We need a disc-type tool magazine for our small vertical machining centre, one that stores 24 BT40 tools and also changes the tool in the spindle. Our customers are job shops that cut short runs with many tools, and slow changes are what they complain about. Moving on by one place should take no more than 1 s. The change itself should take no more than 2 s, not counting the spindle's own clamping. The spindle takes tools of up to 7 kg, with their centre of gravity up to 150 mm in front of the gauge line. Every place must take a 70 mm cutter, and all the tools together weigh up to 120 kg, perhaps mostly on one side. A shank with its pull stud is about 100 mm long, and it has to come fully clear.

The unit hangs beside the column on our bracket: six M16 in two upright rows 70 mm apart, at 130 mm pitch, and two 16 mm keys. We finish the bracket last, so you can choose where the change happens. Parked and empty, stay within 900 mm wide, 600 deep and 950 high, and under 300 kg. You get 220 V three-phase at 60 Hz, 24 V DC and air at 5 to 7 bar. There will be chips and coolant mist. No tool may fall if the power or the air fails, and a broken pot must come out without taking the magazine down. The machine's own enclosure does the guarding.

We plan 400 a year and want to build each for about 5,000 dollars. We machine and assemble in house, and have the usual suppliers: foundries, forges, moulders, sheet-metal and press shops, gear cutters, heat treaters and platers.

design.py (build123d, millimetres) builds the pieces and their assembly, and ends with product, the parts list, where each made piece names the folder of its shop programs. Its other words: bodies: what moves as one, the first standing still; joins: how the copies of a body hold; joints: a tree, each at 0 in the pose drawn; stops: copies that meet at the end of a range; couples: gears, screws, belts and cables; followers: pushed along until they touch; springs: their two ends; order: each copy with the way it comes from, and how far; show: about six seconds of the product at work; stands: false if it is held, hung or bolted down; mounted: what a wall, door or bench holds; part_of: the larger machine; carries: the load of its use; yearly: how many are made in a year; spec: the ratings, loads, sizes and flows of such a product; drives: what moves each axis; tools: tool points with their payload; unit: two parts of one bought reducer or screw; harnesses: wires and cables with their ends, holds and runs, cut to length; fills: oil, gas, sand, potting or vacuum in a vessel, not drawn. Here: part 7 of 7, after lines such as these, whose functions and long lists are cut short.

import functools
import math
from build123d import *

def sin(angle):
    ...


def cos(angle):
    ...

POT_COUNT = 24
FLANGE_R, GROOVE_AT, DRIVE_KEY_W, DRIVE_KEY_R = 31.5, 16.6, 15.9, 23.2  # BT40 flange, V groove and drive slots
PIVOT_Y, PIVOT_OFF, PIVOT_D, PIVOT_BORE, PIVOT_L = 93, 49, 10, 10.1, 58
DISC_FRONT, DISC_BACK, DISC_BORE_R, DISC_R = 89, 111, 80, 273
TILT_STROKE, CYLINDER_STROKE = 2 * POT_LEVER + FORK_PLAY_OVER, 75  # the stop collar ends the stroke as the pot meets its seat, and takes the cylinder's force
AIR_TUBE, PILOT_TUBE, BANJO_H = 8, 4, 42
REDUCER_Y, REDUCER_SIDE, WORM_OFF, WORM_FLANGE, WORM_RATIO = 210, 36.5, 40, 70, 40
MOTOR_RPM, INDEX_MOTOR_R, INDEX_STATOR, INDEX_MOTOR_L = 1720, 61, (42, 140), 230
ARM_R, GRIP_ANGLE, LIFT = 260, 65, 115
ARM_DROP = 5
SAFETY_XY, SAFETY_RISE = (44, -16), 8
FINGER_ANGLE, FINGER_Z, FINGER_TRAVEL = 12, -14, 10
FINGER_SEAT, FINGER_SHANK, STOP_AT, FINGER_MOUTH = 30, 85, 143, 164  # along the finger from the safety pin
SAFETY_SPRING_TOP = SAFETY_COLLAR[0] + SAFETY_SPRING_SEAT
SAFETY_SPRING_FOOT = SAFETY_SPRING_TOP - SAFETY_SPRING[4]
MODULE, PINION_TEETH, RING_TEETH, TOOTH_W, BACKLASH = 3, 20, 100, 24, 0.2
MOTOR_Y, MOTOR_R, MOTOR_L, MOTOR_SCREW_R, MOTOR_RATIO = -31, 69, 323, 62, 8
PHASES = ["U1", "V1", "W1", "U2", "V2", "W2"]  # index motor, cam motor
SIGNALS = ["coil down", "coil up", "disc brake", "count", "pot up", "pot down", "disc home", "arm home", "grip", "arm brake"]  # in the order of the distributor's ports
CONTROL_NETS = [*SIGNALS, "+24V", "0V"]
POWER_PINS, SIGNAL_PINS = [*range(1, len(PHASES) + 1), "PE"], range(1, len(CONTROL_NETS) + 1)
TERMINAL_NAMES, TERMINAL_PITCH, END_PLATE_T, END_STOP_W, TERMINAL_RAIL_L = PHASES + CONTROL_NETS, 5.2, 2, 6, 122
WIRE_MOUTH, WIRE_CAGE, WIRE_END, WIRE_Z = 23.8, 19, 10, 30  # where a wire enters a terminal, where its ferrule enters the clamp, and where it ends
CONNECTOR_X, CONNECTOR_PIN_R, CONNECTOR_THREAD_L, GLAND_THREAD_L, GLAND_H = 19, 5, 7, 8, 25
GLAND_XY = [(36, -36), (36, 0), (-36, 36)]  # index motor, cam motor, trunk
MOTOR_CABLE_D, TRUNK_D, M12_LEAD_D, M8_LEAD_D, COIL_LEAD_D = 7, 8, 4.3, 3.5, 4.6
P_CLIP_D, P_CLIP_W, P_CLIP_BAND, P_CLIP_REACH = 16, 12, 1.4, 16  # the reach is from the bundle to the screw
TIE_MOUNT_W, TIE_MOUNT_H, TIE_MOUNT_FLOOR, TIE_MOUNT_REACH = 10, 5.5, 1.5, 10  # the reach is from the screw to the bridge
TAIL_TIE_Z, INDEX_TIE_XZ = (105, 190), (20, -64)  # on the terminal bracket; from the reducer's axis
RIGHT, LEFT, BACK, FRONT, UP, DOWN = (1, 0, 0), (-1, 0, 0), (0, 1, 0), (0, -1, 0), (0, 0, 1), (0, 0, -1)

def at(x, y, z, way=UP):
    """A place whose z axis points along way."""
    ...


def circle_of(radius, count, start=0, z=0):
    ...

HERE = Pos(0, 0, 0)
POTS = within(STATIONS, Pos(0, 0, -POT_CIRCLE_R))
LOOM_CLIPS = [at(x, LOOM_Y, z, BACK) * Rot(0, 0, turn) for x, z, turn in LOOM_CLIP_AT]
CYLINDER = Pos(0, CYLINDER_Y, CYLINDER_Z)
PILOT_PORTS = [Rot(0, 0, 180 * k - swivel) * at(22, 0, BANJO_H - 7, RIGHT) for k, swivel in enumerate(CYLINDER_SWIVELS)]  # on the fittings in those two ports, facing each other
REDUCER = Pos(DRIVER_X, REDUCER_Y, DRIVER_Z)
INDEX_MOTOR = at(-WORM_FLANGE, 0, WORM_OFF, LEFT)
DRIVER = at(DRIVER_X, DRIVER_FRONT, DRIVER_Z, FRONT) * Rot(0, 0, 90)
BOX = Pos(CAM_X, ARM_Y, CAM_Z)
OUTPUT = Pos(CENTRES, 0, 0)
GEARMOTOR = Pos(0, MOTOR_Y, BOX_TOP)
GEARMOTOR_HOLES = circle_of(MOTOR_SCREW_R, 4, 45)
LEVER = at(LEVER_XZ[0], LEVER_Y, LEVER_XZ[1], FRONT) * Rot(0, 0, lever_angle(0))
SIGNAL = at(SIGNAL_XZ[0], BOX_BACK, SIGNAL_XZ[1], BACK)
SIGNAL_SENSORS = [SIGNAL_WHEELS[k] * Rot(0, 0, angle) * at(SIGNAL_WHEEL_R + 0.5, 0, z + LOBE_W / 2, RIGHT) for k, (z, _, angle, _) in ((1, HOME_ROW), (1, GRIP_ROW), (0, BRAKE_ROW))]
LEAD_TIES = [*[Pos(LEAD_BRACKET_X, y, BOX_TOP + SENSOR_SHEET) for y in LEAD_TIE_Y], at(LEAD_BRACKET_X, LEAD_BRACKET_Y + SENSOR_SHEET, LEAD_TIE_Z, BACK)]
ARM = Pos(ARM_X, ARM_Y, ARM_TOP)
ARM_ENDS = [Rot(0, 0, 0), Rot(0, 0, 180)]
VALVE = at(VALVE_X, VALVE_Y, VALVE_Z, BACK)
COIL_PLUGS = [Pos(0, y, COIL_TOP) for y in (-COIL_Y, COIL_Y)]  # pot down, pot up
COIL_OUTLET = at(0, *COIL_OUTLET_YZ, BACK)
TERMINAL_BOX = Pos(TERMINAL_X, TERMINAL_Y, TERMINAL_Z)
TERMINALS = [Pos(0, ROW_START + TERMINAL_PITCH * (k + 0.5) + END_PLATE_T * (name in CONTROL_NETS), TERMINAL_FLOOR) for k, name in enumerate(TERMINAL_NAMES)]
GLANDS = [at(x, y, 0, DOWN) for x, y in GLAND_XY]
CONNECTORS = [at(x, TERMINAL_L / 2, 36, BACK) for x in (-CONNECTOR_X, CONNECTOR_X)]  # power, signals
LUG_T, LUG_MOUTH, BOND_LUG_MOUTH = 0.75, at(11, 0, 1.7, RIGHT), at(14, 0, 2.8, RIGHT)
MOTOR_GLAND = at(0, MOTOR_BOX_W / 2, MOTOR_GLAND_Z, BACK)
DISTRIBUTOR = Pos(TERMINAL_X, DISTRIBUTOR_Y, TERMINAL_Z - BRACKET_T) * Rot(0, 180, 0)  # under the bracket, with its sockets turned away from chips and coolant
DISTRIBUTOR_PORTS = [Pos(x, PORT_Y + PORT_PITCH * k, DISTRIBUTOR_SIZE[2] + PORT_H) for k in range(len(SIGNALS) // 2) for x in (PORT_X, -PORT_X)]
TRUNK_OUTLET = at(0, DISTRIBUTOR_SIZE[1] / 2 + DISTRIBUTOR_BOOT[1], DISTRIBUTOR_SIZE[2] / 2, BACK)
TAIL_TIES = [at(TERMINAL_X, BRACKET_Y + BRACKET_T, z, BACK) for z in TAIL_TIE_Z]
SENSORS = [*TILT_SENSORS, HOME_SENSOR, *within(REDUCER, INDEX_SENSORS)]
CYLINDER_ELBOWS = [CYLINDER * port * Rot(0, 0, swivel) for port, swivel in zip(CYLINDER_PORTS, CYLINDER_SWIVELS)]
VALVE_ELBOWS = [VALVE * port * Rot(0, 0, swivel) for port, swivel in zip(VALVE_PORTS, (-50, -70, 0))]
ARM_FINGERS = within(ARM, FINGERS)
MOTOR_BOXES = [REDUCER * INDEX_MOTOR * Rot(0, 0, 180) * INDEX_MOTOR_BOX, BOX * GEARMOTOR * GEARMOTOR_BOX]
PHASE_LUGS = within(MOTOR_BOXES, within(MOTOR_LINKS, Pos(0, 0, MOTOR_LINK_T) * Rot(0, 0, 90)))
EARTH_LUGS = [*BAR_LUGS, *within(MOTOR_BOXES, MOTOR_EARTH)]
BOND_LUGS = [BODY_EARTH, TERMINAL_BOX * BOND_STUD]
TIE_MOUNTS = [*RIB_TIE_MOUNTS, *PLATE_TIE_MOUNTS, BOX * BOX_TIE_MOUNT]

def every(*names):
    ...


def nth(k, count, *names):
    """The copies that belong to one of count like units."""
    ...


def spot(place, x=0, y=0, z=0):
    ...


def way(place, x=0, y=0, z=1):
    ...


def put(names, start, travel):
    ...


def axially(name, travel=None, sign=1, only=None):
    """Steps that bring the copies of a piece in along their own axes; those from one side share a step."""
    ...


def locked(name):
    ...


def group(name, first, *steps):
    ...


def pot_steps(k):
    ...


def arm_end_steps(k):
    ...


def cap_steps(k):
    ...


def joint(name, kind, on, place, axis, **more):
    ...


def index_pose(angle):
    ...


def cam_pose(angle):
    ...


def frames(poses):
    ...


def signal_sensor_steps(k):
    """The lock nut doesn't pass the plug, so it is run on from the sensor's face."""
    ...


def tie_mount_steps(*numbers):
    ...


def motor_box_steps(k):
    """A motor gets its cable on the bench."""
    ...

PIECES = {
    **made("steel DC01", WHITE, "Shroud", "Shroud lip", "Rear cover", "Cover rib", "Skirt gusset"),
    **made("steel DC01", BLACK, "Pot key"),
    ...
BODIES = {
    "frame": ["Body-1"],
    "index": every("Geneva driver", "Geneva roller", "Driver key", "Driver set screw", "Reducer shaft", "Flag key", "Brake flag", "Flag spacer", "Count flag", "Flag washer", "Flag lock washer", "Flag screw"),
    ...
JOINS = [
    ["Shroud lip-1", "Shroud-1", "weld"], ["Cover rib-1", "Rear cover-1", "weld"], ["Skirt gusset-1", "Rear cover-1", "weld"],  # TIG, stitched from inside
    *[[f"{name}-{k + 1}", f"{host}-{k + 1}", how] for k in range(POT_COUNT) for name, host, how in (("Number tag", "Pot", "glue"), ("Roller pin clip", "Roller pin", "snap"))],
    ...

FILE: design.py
JOINTS = [
    joint("index", "hinge", "frame", DRIVER, FRONT),
    joint("index rotor", "hinge", "frame", REDUCER * INDEX_MOTOR, RIGHT),
    joint("disc", "hinge", "frame", Pos(0, DISC_BACK, 0), BACK),
    joint("tilt", "slide", "frame", CYLINDER, DOWN, range=[0, TILT_STROKE]),
    # Only the pot in the fork can tilt; the rail holds the others level
    *[joint(f"pot {k + 1}", "hinge", "disc", pot * Pos(0, PIVOT_Y, PIVOT_OFF), way(pot, 1, 0, 0), range=[0, 90]) for k, pot in enumerate(POTS)],
    joint("cam", "hinge", "frame", BOX, BACK),
    joint("pinion", "hinge", "frame", BOX * GEARMOTOR, UP),
    joint("signal", "hinge", "frame", BOX * SIGNAL, BACK),
    joint("lever", "hinge", "frame", BOX * LEVER, BACK, range=[0, cam_pose(180)["lever"]]),
    joint("arm swing", "hinge", "frame", BOX * OUTPUT, UP),  # each change leaves it half a turn further on
    joint("arm lift", "slide", "arm swing", BOX * OUTPUT, DOWN, range=[0, LIFT]),
    *[joint(f"finger {k + 1}", "slide", "arm lift", place * Pos(FINGER_SHANK, 0, FINGER_Z), way(place, -1, 0, 0), range=[0, FINGER_TRAVEL]) for k, place in enumerate(ARM_FINGERS)],
    *[joint(f"safety pin {k + 1}", "slide", "arm lift", place, UP, range=[0, SAFETY_RISE]) for k, place in enumerate(ARM_FINGERS)],
]

FOLLOWERS = [
    *[{"joint": f"pot {k + 1}", "between": [f"Pot roller-{k + 1}", "Tilt fork-1"], "pushed": True} for k in range(POT_COUNT)],
    *[{"joint": f"safety pin {k}", "between": [f"Safety pin-{k}", "Nose-1"], "toward": 1} for k in (1, 2)],
]

CAM_BOX_STEPS = group(
    "cam box", ["Cam housing"], *axially("Filler plug", 20), *axially("Drain plug", 20), *axially("Sight glass", 20), put(["Lid dowel"], FRONT, 20),
    group("nose", ["Nose"], put(["Nose bush"], UP, 55), put(["Nose O-ring"], UP, 25), put(["Nose rod seal"], DOWN, 22), put(["Nose seal"], DOWN, 12)), put(["@nose"], DOWN, 30), *axially("Nose screw", 52),
    put(["Lift collar"], FRONT, 150), put(["Output shaft"], DOWN, 410), put(["Collar tab washer"], UP, 220), put(["Collar nut"], UP, 220),
    group("turret", ["Turret"], *axially("Turret roller", 20), *axially("Turret set screw"), put(["Turret bearing cone-1"], UP, 130),
          group("cartridge", ["Turret cartridge"], *axially("Turret bearing cup", 45), put(["Cartridge O-ring"], DOWN, 110)),
          put(["@cartridge"], UP, 130), put(["Turret bearing cone-2"], UP, 45), put(["Turret tab washer"], UP, 20), put(["Turret nut"], UP, 20)),
    put(["@turret"], UP, 210), put(["Turret cap"], UP, 10), *axially("Cartridge screw"),
    group("camshaft", ["Camshaft"], *axially("Cam key", 15), put(["Globoidal cam"], FRONT, 140), put(["Cam sprocket"], FRONT, 75)),
    {"put": ["@camshaft"], "path": [[-24.6, 0, 0], [0, -170, 0]]}, *cap_steps(0),
    group("signal shaft", ["Signal housing"], put(["Signal seal"], BACK, 25), put(["Signal O-ring"], FRONT, 100),
          *[put(nth(k, 2, "Signal bearing outer", "Signal bearing inner"), side, 15) for k, side in enumerate((FRONT, BACK))], put(["Signal shaft"], BACK, 130)),
    put(["@signal shaft"], BACK, 120), *axially("Signal housing screw"), put(["Signal wheel"], BACK, 30), put(["Grip wheel"], BACK, 20),
    put(["Signal sprocket"], FRONT, 80), {"put": ["Sprocket set screw-1"], "path": [[30, 0, 0], [0, -80, 0]]}, {"put": ["Signal chain-1"], "in_place": "wound"},  # closed by its connecting link
    put(["Standoff-5"], FRONT, 160), *[put([name], FRONT, 80) for name in ("Chain tensioner", "Tensioner washer", "Tensioner screw")],
    put(["Signal cover"], BACK, 30), *axially("Signal screw", 48), *[step for k in range(3) for step in signal_sensor_steps(k)], *axially("Wheel set screw", 40),
    put(["Lever pivot"], FRONT, 170), put(["Lever thrust bearing-1"], FRONT, 90),
    group("lever", ["Lift lever"], put(["Lever needle bearing"], FRONT, 20), *axially("Face cam roller", 20), *axially("Collar roller", 20), *axially("Lever set screw", 12)),
    put(["@lever"], FRONT, 100), put(["Lever thrust bearing-2"], FRONT, 70), put(["Lever shim"], FRONT, 65), put(["Lever sleeve"], FRONT, 65),
    group("face cam", ["Face cam"], put(["Ring shim"], BACK, 35), put(["Bevel ring"], BACK, 35), *axially("Ring screw")), put(["@face cam"], FRONT, 70),
    put(["Cam lid"], FRONT, 25), *axially("Lid screw"), *cap_steps(1),
    put(["Lead bracket"], UP, 10), *axially("Lead bracket screw"), *tie_mount_steps(6),
    group("gearmotor", ["Gearmotor", "Gearmotor cowl", "Gearmotor shaft", "Gearmotor board", "Gearmotor terminal"], *motor_box_steps(1), put(["Pinion shim"], DOWN, 50), *axially("Pinion key", 10), put(["Bevel pinion"], DOWN, 50),
          put(["Pinion washer"], DOWN, 10), *axially("Pinion screw")),
    put(["@gearmotor"], UP, 75), *[{"put": [copy], "path": [[0, 0, 27], way(place, 45, 0, 0), [0, 0, 300]]} for copy, place in zip(every("Gearmotor screw"), GEARMOTOR_HOLES)])

ORDER = [
    {"put": ["Body-1"]}, put(["Roller race"], FRONT, 50), *axially("Column key", 12), *axially("Column key screw", 24), put(["Cam box dowel", "Reducer dowel"], BACK, 15),
    put(["Pot seat"], FRONT, 70), *axially("Seat washer", 75), *axially("Seat screw", 75),
    group("disc", ["Disc"], put(["Geneva wheel"], BACK, 10), put(["Geneva pin"], BACK, 30), *axially("Geneva screw", 30),
          *axially("Stud roller", 25), *axially("Stud roller nut", 15), *axially("Wear pad", 15), *axially("Pad screw"), *axially("Home dog screw", 24)),
    put(["@disc"], FRONT, 50),
    group("tilt unit", ["Cylinder plate"], *axially("Bushing", 20), *tie_mount_steps(3, 4, 5), *axially("Wear strip", 10), *axially("Strip screw"),
          group("cylinder", ["Tilt cylinder", "Tilt piston"], put(["Stop collar"], UP, 45), put(["Stop nut"], UP, 20), put(["Fork shim"], DOWN, 10), put(["Tilt fork"], DOWN, 10), *axially("Fork screw"),
                put(["Fork cover"], FRONT, 10), *axially("Fork cover screw"), put(["Tilt flag"], RIGHT, 10), *locked("Tilt flag")),
          put(["@cylinder"], FRONT, 10), *axially("Cylinder screw"), *axially("Pilot check valve", 10), *axially("Speed control", 10),
          put(["Tilt sensor bracket"], FRONT, 80), *locked("Tilt bracket"),
          put(["Sensor nut-1", "Sensor nut-3"], FRONT, 60), *axially("Proximity sensor", 20, only=every("Proximity sensor")[:3]),
          *axially("Sensor nut", 40, only=["Sensor nut-2", "Sensor nut-4", "Sensor nut-5"])),
    *[step for k in range(POT_COUNT) for step in pot_steps(k)], *axially("Pivot washer", 12), *axially("Pivot screw"),
    put(["Plate shim"], FRONT, 15), put(["@tilt unit"], FRONT, 110), *axially("Plate screw"), put(every("Standoff")[:4], FRONT, 15),
    group("index drive", ["Reducer", "Reducer shaft", "Reducer worm"], put(["Index motor", "Index motor cowl", "Index motor shaft", "Index motor board", "Index motor terminal"], LEFT, 30),
          *axially("Index motor screw", 16.5), *motor_box_steps(0),
          put(["Reducer plate"], FRONT, 50), *axially("Reducer screw"), put(["Driver key"], UP, 10), put(["Geneva driver"], FRONT, 50), *axially("Driver set screw"),
          *axially("Geneva roller", 20), put(["Index sensor bracket"], BACK, 50), *locked("Index bracket"),
          put(["Flag key"], UP, 10), *[put([name], BACK, 45) for name in ("Flag spacer-1", "Brake flag", "Flag spacer-2", "Flag spacer-3", "Count flag", "Flag spacer-4", "Flag washer")], *locked("Flag"),
          put(["Sensor nut-6", "Sensor nut-8"], UP, 50), put(every("Proximity sensor")[3:], RIGHT, 20), put(["Sensor nut-7", "Sensor nut-9"], RIGHT, 35)),
    put(["@index drive"], BACK, 170), *axially("Reducer plate screw"),
    group("valve", ["Tilt valve"], *axially("Valve elbow", 10), *axially("Air inlet", 10), *axially("Silencer", 10)), put(["@valve"], BACK, 70), *axially("Valve screw"),
    *axially("Grease nipple", 10), *tie_mount_steps(1, 2),
    group("distributor", ["Terminal bracket"], put(["Distributor"], DOWN, 10), *axially("Distributor screw", 30)), put(["@distributor"], BACK, 10), *axially("Terminal bracket screw"),
    *axially("Coil plug", 12), *axially("Coil plug screw"), *[put([f"{name}-{k}"], BACK, 20) for k in (1, 2) for name in ("Loom clip", "Loom clip washer", "Loom clip screw")],
    CAM_BOX_STEPS, put(["@cam box"], BACK, 100), *axially("Cam box screw"),
    group("arm", ["Arm"], put(["Safety bush"], UP, 15), put(["Safety wiper"], UP, 10), put(["Safety pin"], DOWN, 40), put(["Safety spring"], DOWN, 15), put(["Spring cover"], DOWN, 30),
          *arm_end_steps(0), *arm_end_steps(1), put(["Gripper pin"], UP, 30), *axially("Gripper screw", 28), put(["Gripper key"], UP, 15), *axially("Key screw", 24),
          put(["Stop plate"], DOWN, 10), *axially("Stop plate screw")),
    put(["Arm shim"], DOWN, 30), put(["@arm"], DOWN, 40), *[put(nth(k, 2, "Taper ring", "Taper sleeve"), DOWN, 20) for k in range(2)], put(["Clamp cap"], DOWN, 30), *axially("Clamp screw", 45),
    group("terminal box", ["Terminal box"], put(every("Gland")[:2], DOWN, 12), *[step for name in ("Trunk gland", "Connector", "Signal connector") for step in axially(name, 12)],
          *[put([name], UP, 60) for name in ("Earth bar", "Earth washer-7", "Earth stud")], *[put([copy], DOWN, 10) for copy in ("Bond lug-2", "Lug washer-7", "Lug nut-7")]),
    put(["@terminal box"], UP, 40), put(["Terminal rail"], UP, 60), *axially("Rail screw"), *[put([copy], BACK, 15) for copy in ("Bond lug-1", "Earth washer-6", "Earth screw-6")],
    *[put(every("Terminal")[k::2] + every("Terminal contact")[k::2], UP, 55) for k in range(2)], put(["End plate"], UP, 55), put(["End stop"], UP, 55),
    *[put(every(name)[:3], UP, 60) for name in ("Earth lug", "Earth washer", "Earth screw")],
    put(["Terminal gasket"], UP, 10), put(["Terminal lid"], UP, 10), *axially("Terminal lid screw", 36),
    group("shroud", ["Shroud"], put(["Shroud lip"], FRONT, 10)), put(["@shroud"], FRONT, 230),
    group("rear cover", ["Rear cover"], put(["Cover rib"], BACK, 10), put(["Skirt gusset"], FRONT, 10), put(["Window"], RIGHT, 20), *axially("Window screw"), *axially("Window nut", 10)),
    put(["@rear cover"], (cos(19), 0, sin(19)), 400), *axially("Seam screw"),
    put(["Centre cover"], FRONT, 20), put(["Cover sleeve"], FRONT, 10), *axially("Centre cover screw"),
]

def end(copy, by, place, **more):
    """A plug or wire end, which leaves along its place's z axis."""
    return {"on": copy, "by": by, "at": spot(place), "out": way(place), "row": way(place, 1, 0, 0), **more}


def hold(place, **by):
    return {**by, "at": spot(place), "along": way(place)}


def tied(copy, seat, *leads):
    """A cable tie round one lead, or a wrapped bundle of leads of these diameters, on a seat along its y axis."""
    radius = 0.6 * math.hypot(*leads) + WRAP_T if leads[1:] else leads[0] / 2
    return hold(seat * at(0, 0, radius, BACK), tie=copy)


def on_mount(number, *leads):
    return tied(f"Tie mount-{number}", TIE_MOUNTS[number - 1] * Pos(0, TIE_MOUNT_REACH, TIE_MOUNT_H), *leads)


def wrapped(*via):
    return {"via": list(via), "cover": "spiral"}


def led(*points, frame=HERE):
    """The points along which the fitter leads a run."""
    return [spot(frame, *point) for point in points]


def lug(copy, name, number, **more):
    places, mouth = RING_LUGS[name]
    return end(copy, "ring M4", places[number - 1] * mouth, drawn=f"{name}-{number}", **more) | {"row": way(places[number - 1])}


def clamps(names, side, **more):
    """Ferrules in the LEFT or RIGHT clamps of neighbouring terminals, one in each."""
    pins = {name: TERMINAL_BOX * TERMINALS[TERMINAL_NAMES.index(name)] * Pos(side[0] * WIRE_CAGE, 0, WIRE_Z) for name in names}
    middle = sum((pin.position for pin in pins.values()), Vector()) / len(names)
    copy = f"Terminal contact-{TERMINAL_NAMES.index(names[len(names) // 2]) + 1}"
    return end(copy, "ferrule", at(*middle, side), pins={name: spot(pin) for name, pin in pins.items()}, **more) | {"row": list(BACK)}


def inlet(k, name, pins):
    """The leads at the back of a panel connector."""
    back = TERMINAL_BOX * CONNECTORS[k] * at(0, 0, -CONNECTOR_THREAD_L, DOWN)
    return end(f"{name}-1", "lead", back, pins={str(pin): spot(back * place) for pin, place in zip(pins, circle_of(CONNECTOR_PIN_R, len(pins)))})


def plugged(signals):
    """The ends and cables of sensors and coils. M8 pins to IEC 60947-5-2: 1 brown 24 V, 3 blue 0 V, 4 black signal."""
    ends, cables = {}, []
    for signal in signals:
        (device, kind, d), k = DEVICES[signal], SIGNALS.index(signal)
        coil = [[signal, "1", "4", "brown", COIL_AMPS], ["0V", "2", "3", "blue", COIL_AMPS]]
        sensor = [[net, pin, pin, colour, SENSOR_AMPS] for net, pin, colour in (("+24V", "1", "brown"), ("0V", "3", "blue"), (signal, "4", "black"))]
        ends |= {signal: device, f"X{k + 1}": end("Distributor-1", "M8 3", DISTRIBUTOR * DISTRIBUTOR_PORTS[k], keyed=f"marker sleeve {k + 1}, the number of its socket")}
        cables.append({"kind": kind, "d": d, "from": signal, "to": f"X{k + 1}", "cores": coil if signal in COILS else sensor})
    return {"ends": ends, "cables": cables}


def motor_harness(k, name, cable_run, phases_length):
    """From ring lugs in the motor's box through two glands to the terminals; each end is crimped once it is through its gland."""
    box, phases, threaded = MOTOR_BOXES[k], PHASES[3 * k:3 * k + 3], {"fitted_in_place": True}
    motor_gland, box_gland, late = box * MOTOR_GLAND, TERMINAL_BOX * GLANDS[k], {"after": f"Earth lug-{k + 1}"}
    cores = [*[(net, colour, MOTOR_AMPS[k]) for net, colour in zip(phases, PHASE_COLOURS)], ("PE", "green-yellow", 0)]
    return {"name": name, "after": f"Earth lug-{k + 4}",
            "ends": {**{net: lug(f"{name} terminal-{n + 1}", "Phase lug", 3 * k + n + 1, **threaded) for n, net in enumerate(phases)}, "PE": lug(f"{name}-1", "Earth lug", k + 4, **threaded),
                     "motor jacket": hold(motor_gland * JACKET_END, by="strip", on=f"Gland-{k + 3}"), "box jacket": hold(box_gland * JACKET_END, by="strip", on=f"Gland-{k + 1}", **late),
                     "rail": clamps(phases, RIGHT, **late, **threaded), "bar": lug("Earth bar-1", "Earth lug", k + 1, **late, **threaded)},
            "holds": {"motor gland": hold(motor_gland * GLAND_SEAL, by=f"Gland-{k + 3}"), "box gland": hold(box_gland * GLAND_SEAL, by=f"Gland-{k + 1}", **late)},
            "runs": [*[[net, length, "motor jacket"] for net, length in zip(phases, (30, 24, 30))], ["PE", 50, *led((-11, 0, 23), frame=box), "motor jacket"],
                     ["motor jacket", IN_GLAND, "motor gland", *cable_run, "box gland", IN_GLAND, "box jacket"],
                     ["box jacket", phases_length, "rail"], ["box jacket", 50, *led((41, GLAND_XY[k][1] + 10, 28), frame=TERMINAL_BOX), "bar"]],
            "wires": [*[[net, f"{net}.1", f"motor jacket.{net}", f"1 mm2 {colour}", amps] for net, colour, amps in cores],
                      *[[net, f"box jacket.{net}", "bar.1" if net == "PE" else f"rail.{net}", f"1 mm2 {colour}", amps] for net, colour, amps in cores]],
            "cables": [{"kind": "4x1 PUR cable", "d": MOTOR_CABLE_D, "from": "motor jacket", "to": "box jacket", "cores": [[net, net, net, colour, amps] for net, colour, amps in cores]}]}


SENSOR_AMPS, COIL_AMPS, MOTOR_AMPS = 0.02, 0.125, (1.2, 2.8)
COILS, BODY_SIGNALS, CAM_SIGNALS = SIGNALS[:2], SIGNALS[:7], SIGNALS[7:]
CONTROL_AMPS = dict.fromkeys(SIGNALS, SENSOR_AMPS) | dict.fromkeys(COILS, COIL_AMPS) | {"+24V": 8 * SENSOR_AMPS, "0V": 8 * SENSOR_AMPS + COIL_AMPS}  # one coil at a time
CONTROL_COLOURS = dict(zip(CONTROL_NETS, ("white", "green", "yellow", "grey", "pink", "red", "black", "violet", "grey-pink", "red-blue", "brown", "blue")))
PHASE_COLOURS = ("brown", "black", "grey")
RING_LUGS = {"Phase lug": (PHASE_LUGS, LUG_MOUTH), "Earth lug": (EARTH_LUGS, LUG_MOUTH), "Bond lug": (BOND_LUGS, BOND_LUG_MOUTH)}
GLAND_SEAL, IN_GLAND, ELBOW_MOUTH = Pos(0, 0, GLAND_H - 7), 28, at(24, 0, 15, RIGHT)
JACKET_END = GLAND_SEAL * Pos(0, 0, -IN_GLAND)

WRAP_T, BODY_LEADS, CAM_LEADS = 1.2, [M12_LEAD_D] * 5 + [COIL_LEAD_D] * 2, [M8_LEAD_D] * 3
DEVICES = {  # where its lead leaves it, the lead, its diameter
    **{signal: (end(f"Coil plug-{k + 1}", "mould", VALVE * COIL_PLUGS[k] * COIL_OUTLET), "2x0.34 PUR cable", COIL_LEAD_D) for k, signal in enumerate(COILS)},
    **{signal: (end(f"Proximity sensor-{k + 1}", "lead", SENSORS[k] * Pos(0, 0, 45)), "3x0.25 PUR cable", M12_LEAD_D) for k, signal in enumerate(("pot up", "pot down", "disc home", "disc brake", "count"))},
    **{signal: (end(f"Signal sensor-{k + 1}", "lead", BOX * SIGNAL * SIGNAL_SENSORS[k] * Pos(0, 0, 30)), "3x0.14 PUR cable", M8_LEAD_D) for k, signal in enumerate(CAM_SIGNALS)}}

# Supplies come from the machining centre, whose cabinet holds the fuses, contactors, overload relays and stop circuit; its interlocked enclosure guards arm and pots.
# Connector, 220 V 60 Hz three-phase, each motor fused at 6 A at most: pins 1 to 3 index motor, 1.2 A (reversing contactor), pins 4 to 6 cam motor, 2.8 A (contactor), and earth.
#   Each goes on from the terminals by 4 x 1 mm2. Each brake's rectifier lies in the motor's own box, and breaks the coil's direct current as soon as the motor's falls.
#   The earth cores of the supply and of each motor have their own screws in one brass bar, whose stud takes a lead of 4 mm2 to a bare boss of the body.
# Signal connector, 24 V DC (PELV) 0.3 A, fused at 1 A: pins 1 to 10 are the distributor's sockets X1 to X10, pin 11 is 24 V and pin 12 is 0 V, all by one trunk of 12 x 0.34 mm2.
#   X1 and X2 are outputs to the valve's coils of 3 W, by 2 x 0.34 mm2. The others are PNP inputs: disc brake, count, pot up, pot down and disc home by 3 x 0.25 mm2,
#   and the cam box's arm home, grip and arm brake by 3 x 0.14 mm2.
#   A brake signal cuts its motor. The pot tilts only while count is on, and the spindle unclamps and clamps only while grip is on, each with the motor at rest.
# Air inlet, 5 to 7 bar by a tube of 10: two tubes of 8 lead from the valve through the hub to the tilt cylinder,
#   and a tube of 4 from its upper port opens the check valve in its lower one.
# Every motor, sensor, coil and port stands on the frame, so that no line crosses a joint
HARNESSES = [
    {"name": "Body loom", "after": "Coil plug screw-2", **plugged(BODY_SIGNALS),
     "holds": {"fork": hold(at(100, 55, -20, (-2, 1, 2))), "bushing": hold(at(27, 82, 14, (-1, 4, 0))), "hub": hold(at(-20, 175, 45, LEFT)),
               "tilt": on_mount(3, *BODY_LEADS[:2]), "home": on_mount(4, M12_LEAD_D),
               "tongue": tied("Index sensor bracket-1", REDUCER * at(INDEX_TIE_XZ[0], REDUCER_SIDE, INDEX_TIE_XZ[1], FRONT) * Rot(0, 0, 90), *BODY_LEADS[:2]),
               "right rib": on_mount(1, *BODY_LEADS[:2]), "left rib": on_mount(2, *BODY_LEADS[:5]),
               "tail": tied("Terminal bracket-1", TAIL_TIES[0], *BODY_LEADS[:6]), "neck": tied("Terminal bracket-1", TAIL_TIES[1], *BODY_LEADS)},
     "runs": [["pot up", 62, *led((110, 45, -45)), "fork"], ["pot down", 145, *led((116, 22, -100)), "fork"],
              ["disc home", 115, *led((48, 24, 122)), "home", 70, *led((30, 62, 32)), "bushing"],
              wrapped("fork", 36, "tilt", 60, *led((42, 61, 14)), "bushing", 120, *led((18, 112, 13), (10, 150, 29)), "hub"),
              ["disc brake", 135, *led((230, 251, 105)), "tongue"], ["count", 150, *led((235, 268, 105)), "tongue"],
              wrapped("tongue", 118, "right rib", 96, "hub", 91, "left rib", 142, *led((-180, 208, 58)), "tail", 85, "neck"),
              ["coil up", 115, *led((-220, 204, 40)), "tail"], {"via": ["coil down", 100, *led((-232, 192, 155), (-222, 220, 152)), "neck"], "dressed": True},
              *[["neck", length, f"X{k + 1}"] for k, length in enumerate((80, 80, 90, 90, 105, 105, 125))]]},
    {"name": "Cam box loom", "after": "Cam box screw-4", **plugged(CAM_SIGNALS),
     "holds": {"back": on_mount(6, M8_LEAD_D), **{name: tied("Lead bracket-1", BOX * seat, *CAM_LEADS) for name, seat in zip(("toe", "heel", "neck"), LEAD_TIES)}},
     "runs": [["arm home", 78, *led((-188, 455, 99)), "toe"], ["arm brake", 62, *led((-207, 450, 95)), "toe"],
              ["grip", 85, *led((-92, 468, 48)), "back", 112, *led((-160, 456, 88), (-196, 442, 95)), "toe"],
              wrapped("toe", 60, "heel", 128, *led((-203, 324, 106)), "neck"), *[["neck", 78, f"X{k}"] for k in (8, 9, 10)]]},
    {"name": "Trunk", "after": "End stop-2",
     "ends": {"distributor": end("Distributor-1", "lead", DISTRIBUTOR * TRUNK_OUTLET),
              "jacket": hold(TERMINAL_BOX * GLANDS[2] * JACKET_END, by="strip", on="Trunk gland-1"), "rail": clamps(CONTROL_NETS, LEFT, fitted_in_place=True)},
     "holds": {"gland": hold(TERMINAL_BOX * GLANDS[2] * GLAND_SEAL, by="Trunk gland-1")},
     "runs": [["distributor", 190, *led((-210, 396, 275), (-228, 360, 244)), "gland", IN_GLAND, "jacket"], ["jacket", 49, "rail"]],
     "wires": [[net, f"jacket.{net}", f"rail.{net}", f"0.34 mm2 {colour}", CONTROL_AMPS[net]] for net, colour in CONTROL_COLOURS.items()],
     "cables": [{"kind": "12x0.34 PUR cable", "d": TRUNK_D, "from": "distributor", "to": "jacket",
                 "cores": [[net, str(k + 1), net, CONTROL_COLOURS[net], CONTROL_AMPS[net]] for k, net in enumerate(CONTROL_NETS)]}]},
    motor_harness(0, "Index motor", [130, *led((-140, 228, 256))], 40),
    motor_harness(1, "Gearmotor", [260, *led((-144, 315, 134))], 54),
    {"name": "Power inlet", "after": "Earth lug-3",
     "ends": {"inlet": inlet(0, "Connector", POWER_PINS), "rail": clamps(PHASES, LEFT), "bar": lug("Earth bar-1", "Earth lug", 3)},
     "runs": [{"via": ["inlet", 122, *led((-33, 44, 44), (-41, 5, 52), (-42, -25, 43), frame=TERMINAL_BOX), "rail"], "cover": "grey sleeve"},  # the sleeve parts them from the trunk's cores
              ["inlet", 72, *led((5, 55, 22), frame=TERMINAL_BOX), "bar"]],
     "wires": [*[[net, f"inlet.{k + 1}", f"rail.{net}", f"1 mm2 {PHASE_COLOURS[k % 3]}", MOTOR_AMPS[k // 3]] for k, net in enumerate(PHASES)], ["PE", "inlet.PE", "bar.1", "1 mm2 green-yellow"]]},
    {"name": "Signal inlet", "after": "Earth screw-3",
     "ends": {"inlet": inlet(1, "Signal connector", SIGNAL_PINS), "rail": clamps(CONTROL_NETS, RIGHT)},
     "runs": [["inlet", 77, *led((40, 35, 46), frame=TERMINAL_BOX), "rail"]],
     "wires": [[net, f"inlet.{k + 1}", f"rail.{net}", f"0.34 mm2 {CONTROL_COLOURS[net]}", CONTROL_AMPS[net]] for k, net in enumerate(CONTROL_NETS)]},
    {"name": "Bond", "after": "Bond lug-1",
     "ends": {"body": lug("Body-1", "Bond lug", 1), "box": lug("Earth stud-1", "Bond lug", 2)},
     "runs": [["body", 76, *led((-152, 198, 307)), "box"]], "wires": [["PE", "body.1", "box.1", "4 mm2 green-yellow"]]},
    {"name": "Air", "after": "Loom clip-1",
     "ends": {"lower port": end("Pilot check valve-1", "fitting", CYLINDER_ELBOWS[0] * ELBOW_MOUTH), "upper port": end("Speed control-1", "fitting", CYLINDER_ELBOWS[1] * ELBOW_MOUTH),
              **{name: end(f"Valve elbow-{k + 1}", "fitting", VALVE_ELBOWS[k] * ELBOW_MOUTH) for k, name in enumerate("BA")}},
     "holds": {"plate": on_mount(5, AIR_TUBE), "hub": hold(at(-20, 100, 15, (1, 5, 0))),
               **{f"clip {k}": hold(clip * at(0, 0, P_CLIP_D / 2 + P_CLIP_BAND, BACK), by=f"Loom clip-{k}", after=f"Loom clip-{k}") for k, clip in enumerate(LOOM_CLIPS, 1)}},
     "runs": [["lower port", 87, "plate", 125, *led((-62, 54, -10), (-31, 77, 11)), "hub"], ["upper port", 87, *led((-29, 75, 20)), "hub"],
              wrapped("hub", 145, *led((-36, 157, 16)), "clip 1"), ["clip 1", 75, "clip 2"],
              ["clip 2", 126, *led((-200, 186, 100)), "B"], ["clip 2", 90, *led((-198, 173, 70)), "A"]],
     "cables": [{"kind": "PU hose 8x5", "d": AIR_TUBE, "from": "B", "to": "lower port"}, {"kind": "PU hose 8x5", "d": AIR_TUBE, "from": "A", "to": "upper port"}]},
    {"name": "Pilot air", "after": "Speed control-1",
     "ends": {name: end(f"{piece}-1", "fitting", elbow * pilot) for name, piece, elbow, pilot in zip(("pilot", "branch"), ("Pilot check valve", "Speed control"), CYLINDER_ELBOWS, PILOT_PORTS)},
     "runs": [["pilot", 86, "branch"]], "cables": [{"kind": "PU hose 4x2.5", "d": PILOT_TUBE, "from": "branch", "to": "pilot"}]},
]

# Disc, lever, arm swing and arm lift have no motor of their own: they follow the Geneva driver and the camshaft, and are rated at the steepest point of each cam
# The worst one-sided filling with tools of 7 kg asks 36 N m of the driver at most and 23 in root mean square; two such tools ask 170 and 60 of the camshaft.
INDEX_DRIVE = {"by": ["Index motor-1", "Index motor shaft-1"], "brake": True}
CAM_DRIVE = {"by": ["Gearmotor-1", "Gearmotor shaft-1"], "brake": True}
DRIVES = [
    {"joint": "index", **INDEX_DRIVE, "rated": 26, "peak": 45, "speed": 6 * MOTOR_RPM / WORM_RATIO},
    {"joint": "disc", **INDEX_DRIVE, "with": "index", "rated": 160, "peak": 280, "speed": 39},
    {"joint": "tilt", "by": ["Tilt cylinder-1", "Tilt piston-1"], "rated": 1350, "peak": 1630, "speed": 120},
    {"joint": "cam", **CAM_DRIVE, "rated": 105, "peak": 240, "speed": 6 * MOTOR_RPM / MOTOR_RATIO * PINION_TEETH / RING_TEETH},
    {"joint": "arm swing", **CAM_DRIVE, "with": "cam", "rated": 36, "peak": 79, "speed": 700},
    {"joint": "lever", **CAM_DRIVE, "with": "cam", "rated": 190, "peak": 420, "speed": 120},
    {"joint": "arm lift", **CAM_DRIVE, "with": "cam", "rated": 620, "peak": 1370, "speed": 650},
]

product = {
    "name": "disc tool magazine with swap arm, 24 pots BT40",
    "yearly": 400,
    "part_of": "vertical machining centre",
    "stands": False,
    "mounted": ["Body-1"],
    "pieces": PIECES,
    "bodies": BODIES,
    "joins": JOINS,
    "joints": JOINTS,
    "followers": FOLLOWERS,
    "couples": [
        {"follows": "index rotor", "drive": "index", "ratio": WORM_RATIO, "between": ["Reducer worm-1", "Reducer shaft-1"], "unit": True},
        {"follows": "pinion", "drive": "cam", "ratio": RING_TEETH / PINION_TEETH, "between": ["Bevel pinion-1", "Bevel ring-1"]},
        {"follows": "signal", "drive": "cam", "between": ["Signal sprocket-1", "Cam sprocket-1"], "belt": "Signal chain-1"},
    ],
    "stops": [
        {"joint": "tilt", "at": 0, "between": ["Tilt piston-1", "Tilt cylinder-1"]},
        {"joint": "tilt", "at": TILT_STROKE, "between": ["Stop collar-1", "Tilt cylinder-1"]},
        *[{"joint": f"finger {k}", "at": end, "between": [f"Finger-{k}", f"Stop plate-{k}"]} for k in (1, 2) for end in (0, FINGER_TRAVEL)],
    ],
    "springs": [
        *[{"copy": f"Finger spring-{k + 1}", "from": ["arm lift", spot(place, FINGER_SEAT, 0, FINGER_Z)], "to": [f"finger {k + 1}", spot(place, FINGER_SHANK, 0, FINGER_Z)]} for k, place in enumerate(ARM_FINGERS)],
        *[{"copy": f"Safety spring-{k + 1}", "from": ["arm lift", spot(place, z=SAFETY_SPRING_FOOT)], "to": [f"safety pin {k + 1}", spot(place, z=SAFETY_SPRING_TOP)]} for k, place in enumerate(ARM_FINGERS)],
    ],
    "drives": DRIVES,
    "tools": [
        *[{"on": f"Gripper-{k + 1}", "at": spot(ARM * end, ARM_R, 0, ARM_DROP - GROOVE_AT), "payload_kg": 7} for k, end in enumerate(ARM_ENDS)],
        {"on": "Pot-1", "at": spot(POTS[0]), "payload_kg": 7},  # any pot, with the tool's centre up to 150 before its mouth, and 120 kg in all
    ],
    "harnesses": HARNESSES,
    "order": ORDER,
    "show": [
        *frames(index_pose(angle) for angle in range(20, 361, 20)),
        {"move": {"tilt": TILT_STROKE}, "seconds": 0.8},
        *frames(cam_pose(angle) for angle in range(9, 361, 9)),
        {"move": {"tilt": 0}, "seconds": 0.8},
    ],
    "carries": [{"on": every("Pot"), "newtons": 1180}],  # 120 kg of tools
    "fills": [{"in": "Cam housing-1", "of": "mineral oil", "litres": 8}],
    "spec": {
        "size": [791, 508, 832],
        "grams": 268000,  # an estimate, with oil and without tools
        "volts": 220,
        "watts": 730,
        "mates": [["Pot-1", "BT40 spindle", spot(POTS[0]), list(FRONT)], ["Air inlet-1", "push-in 10"], ["Body-1", "M16"], ["Body-1", "M20"]],
        "flows": [{"of": "air", "bar": 6, "in": spot(VALVE_ELBOWS[2], 20, 0, 15), "out": spot(CYLINDER, z=60), "bore": 4.5}],
        "work": [{"drive": "tilt", "by": "fluid", "out": "pot 1", "travel": 90, "newtons": 16700, "rated": 1350}],  # N mm of a 7 kg tool about the pivot
        "loads": [{"on": "Pot-1", "newtons": 69, "way": list(DOWN), "at": spot(POTS[0], y=-150)},  # 7 kg and 10.3 N m
                  {"on": "Gripper-1", "newtons": 350, "way": list(UP), "at": spot(ARM, ARM_R, -FLANGE_R, ARM_DROP - GROOVE_AT)}],  # pulling a tool from its pot
    },
}
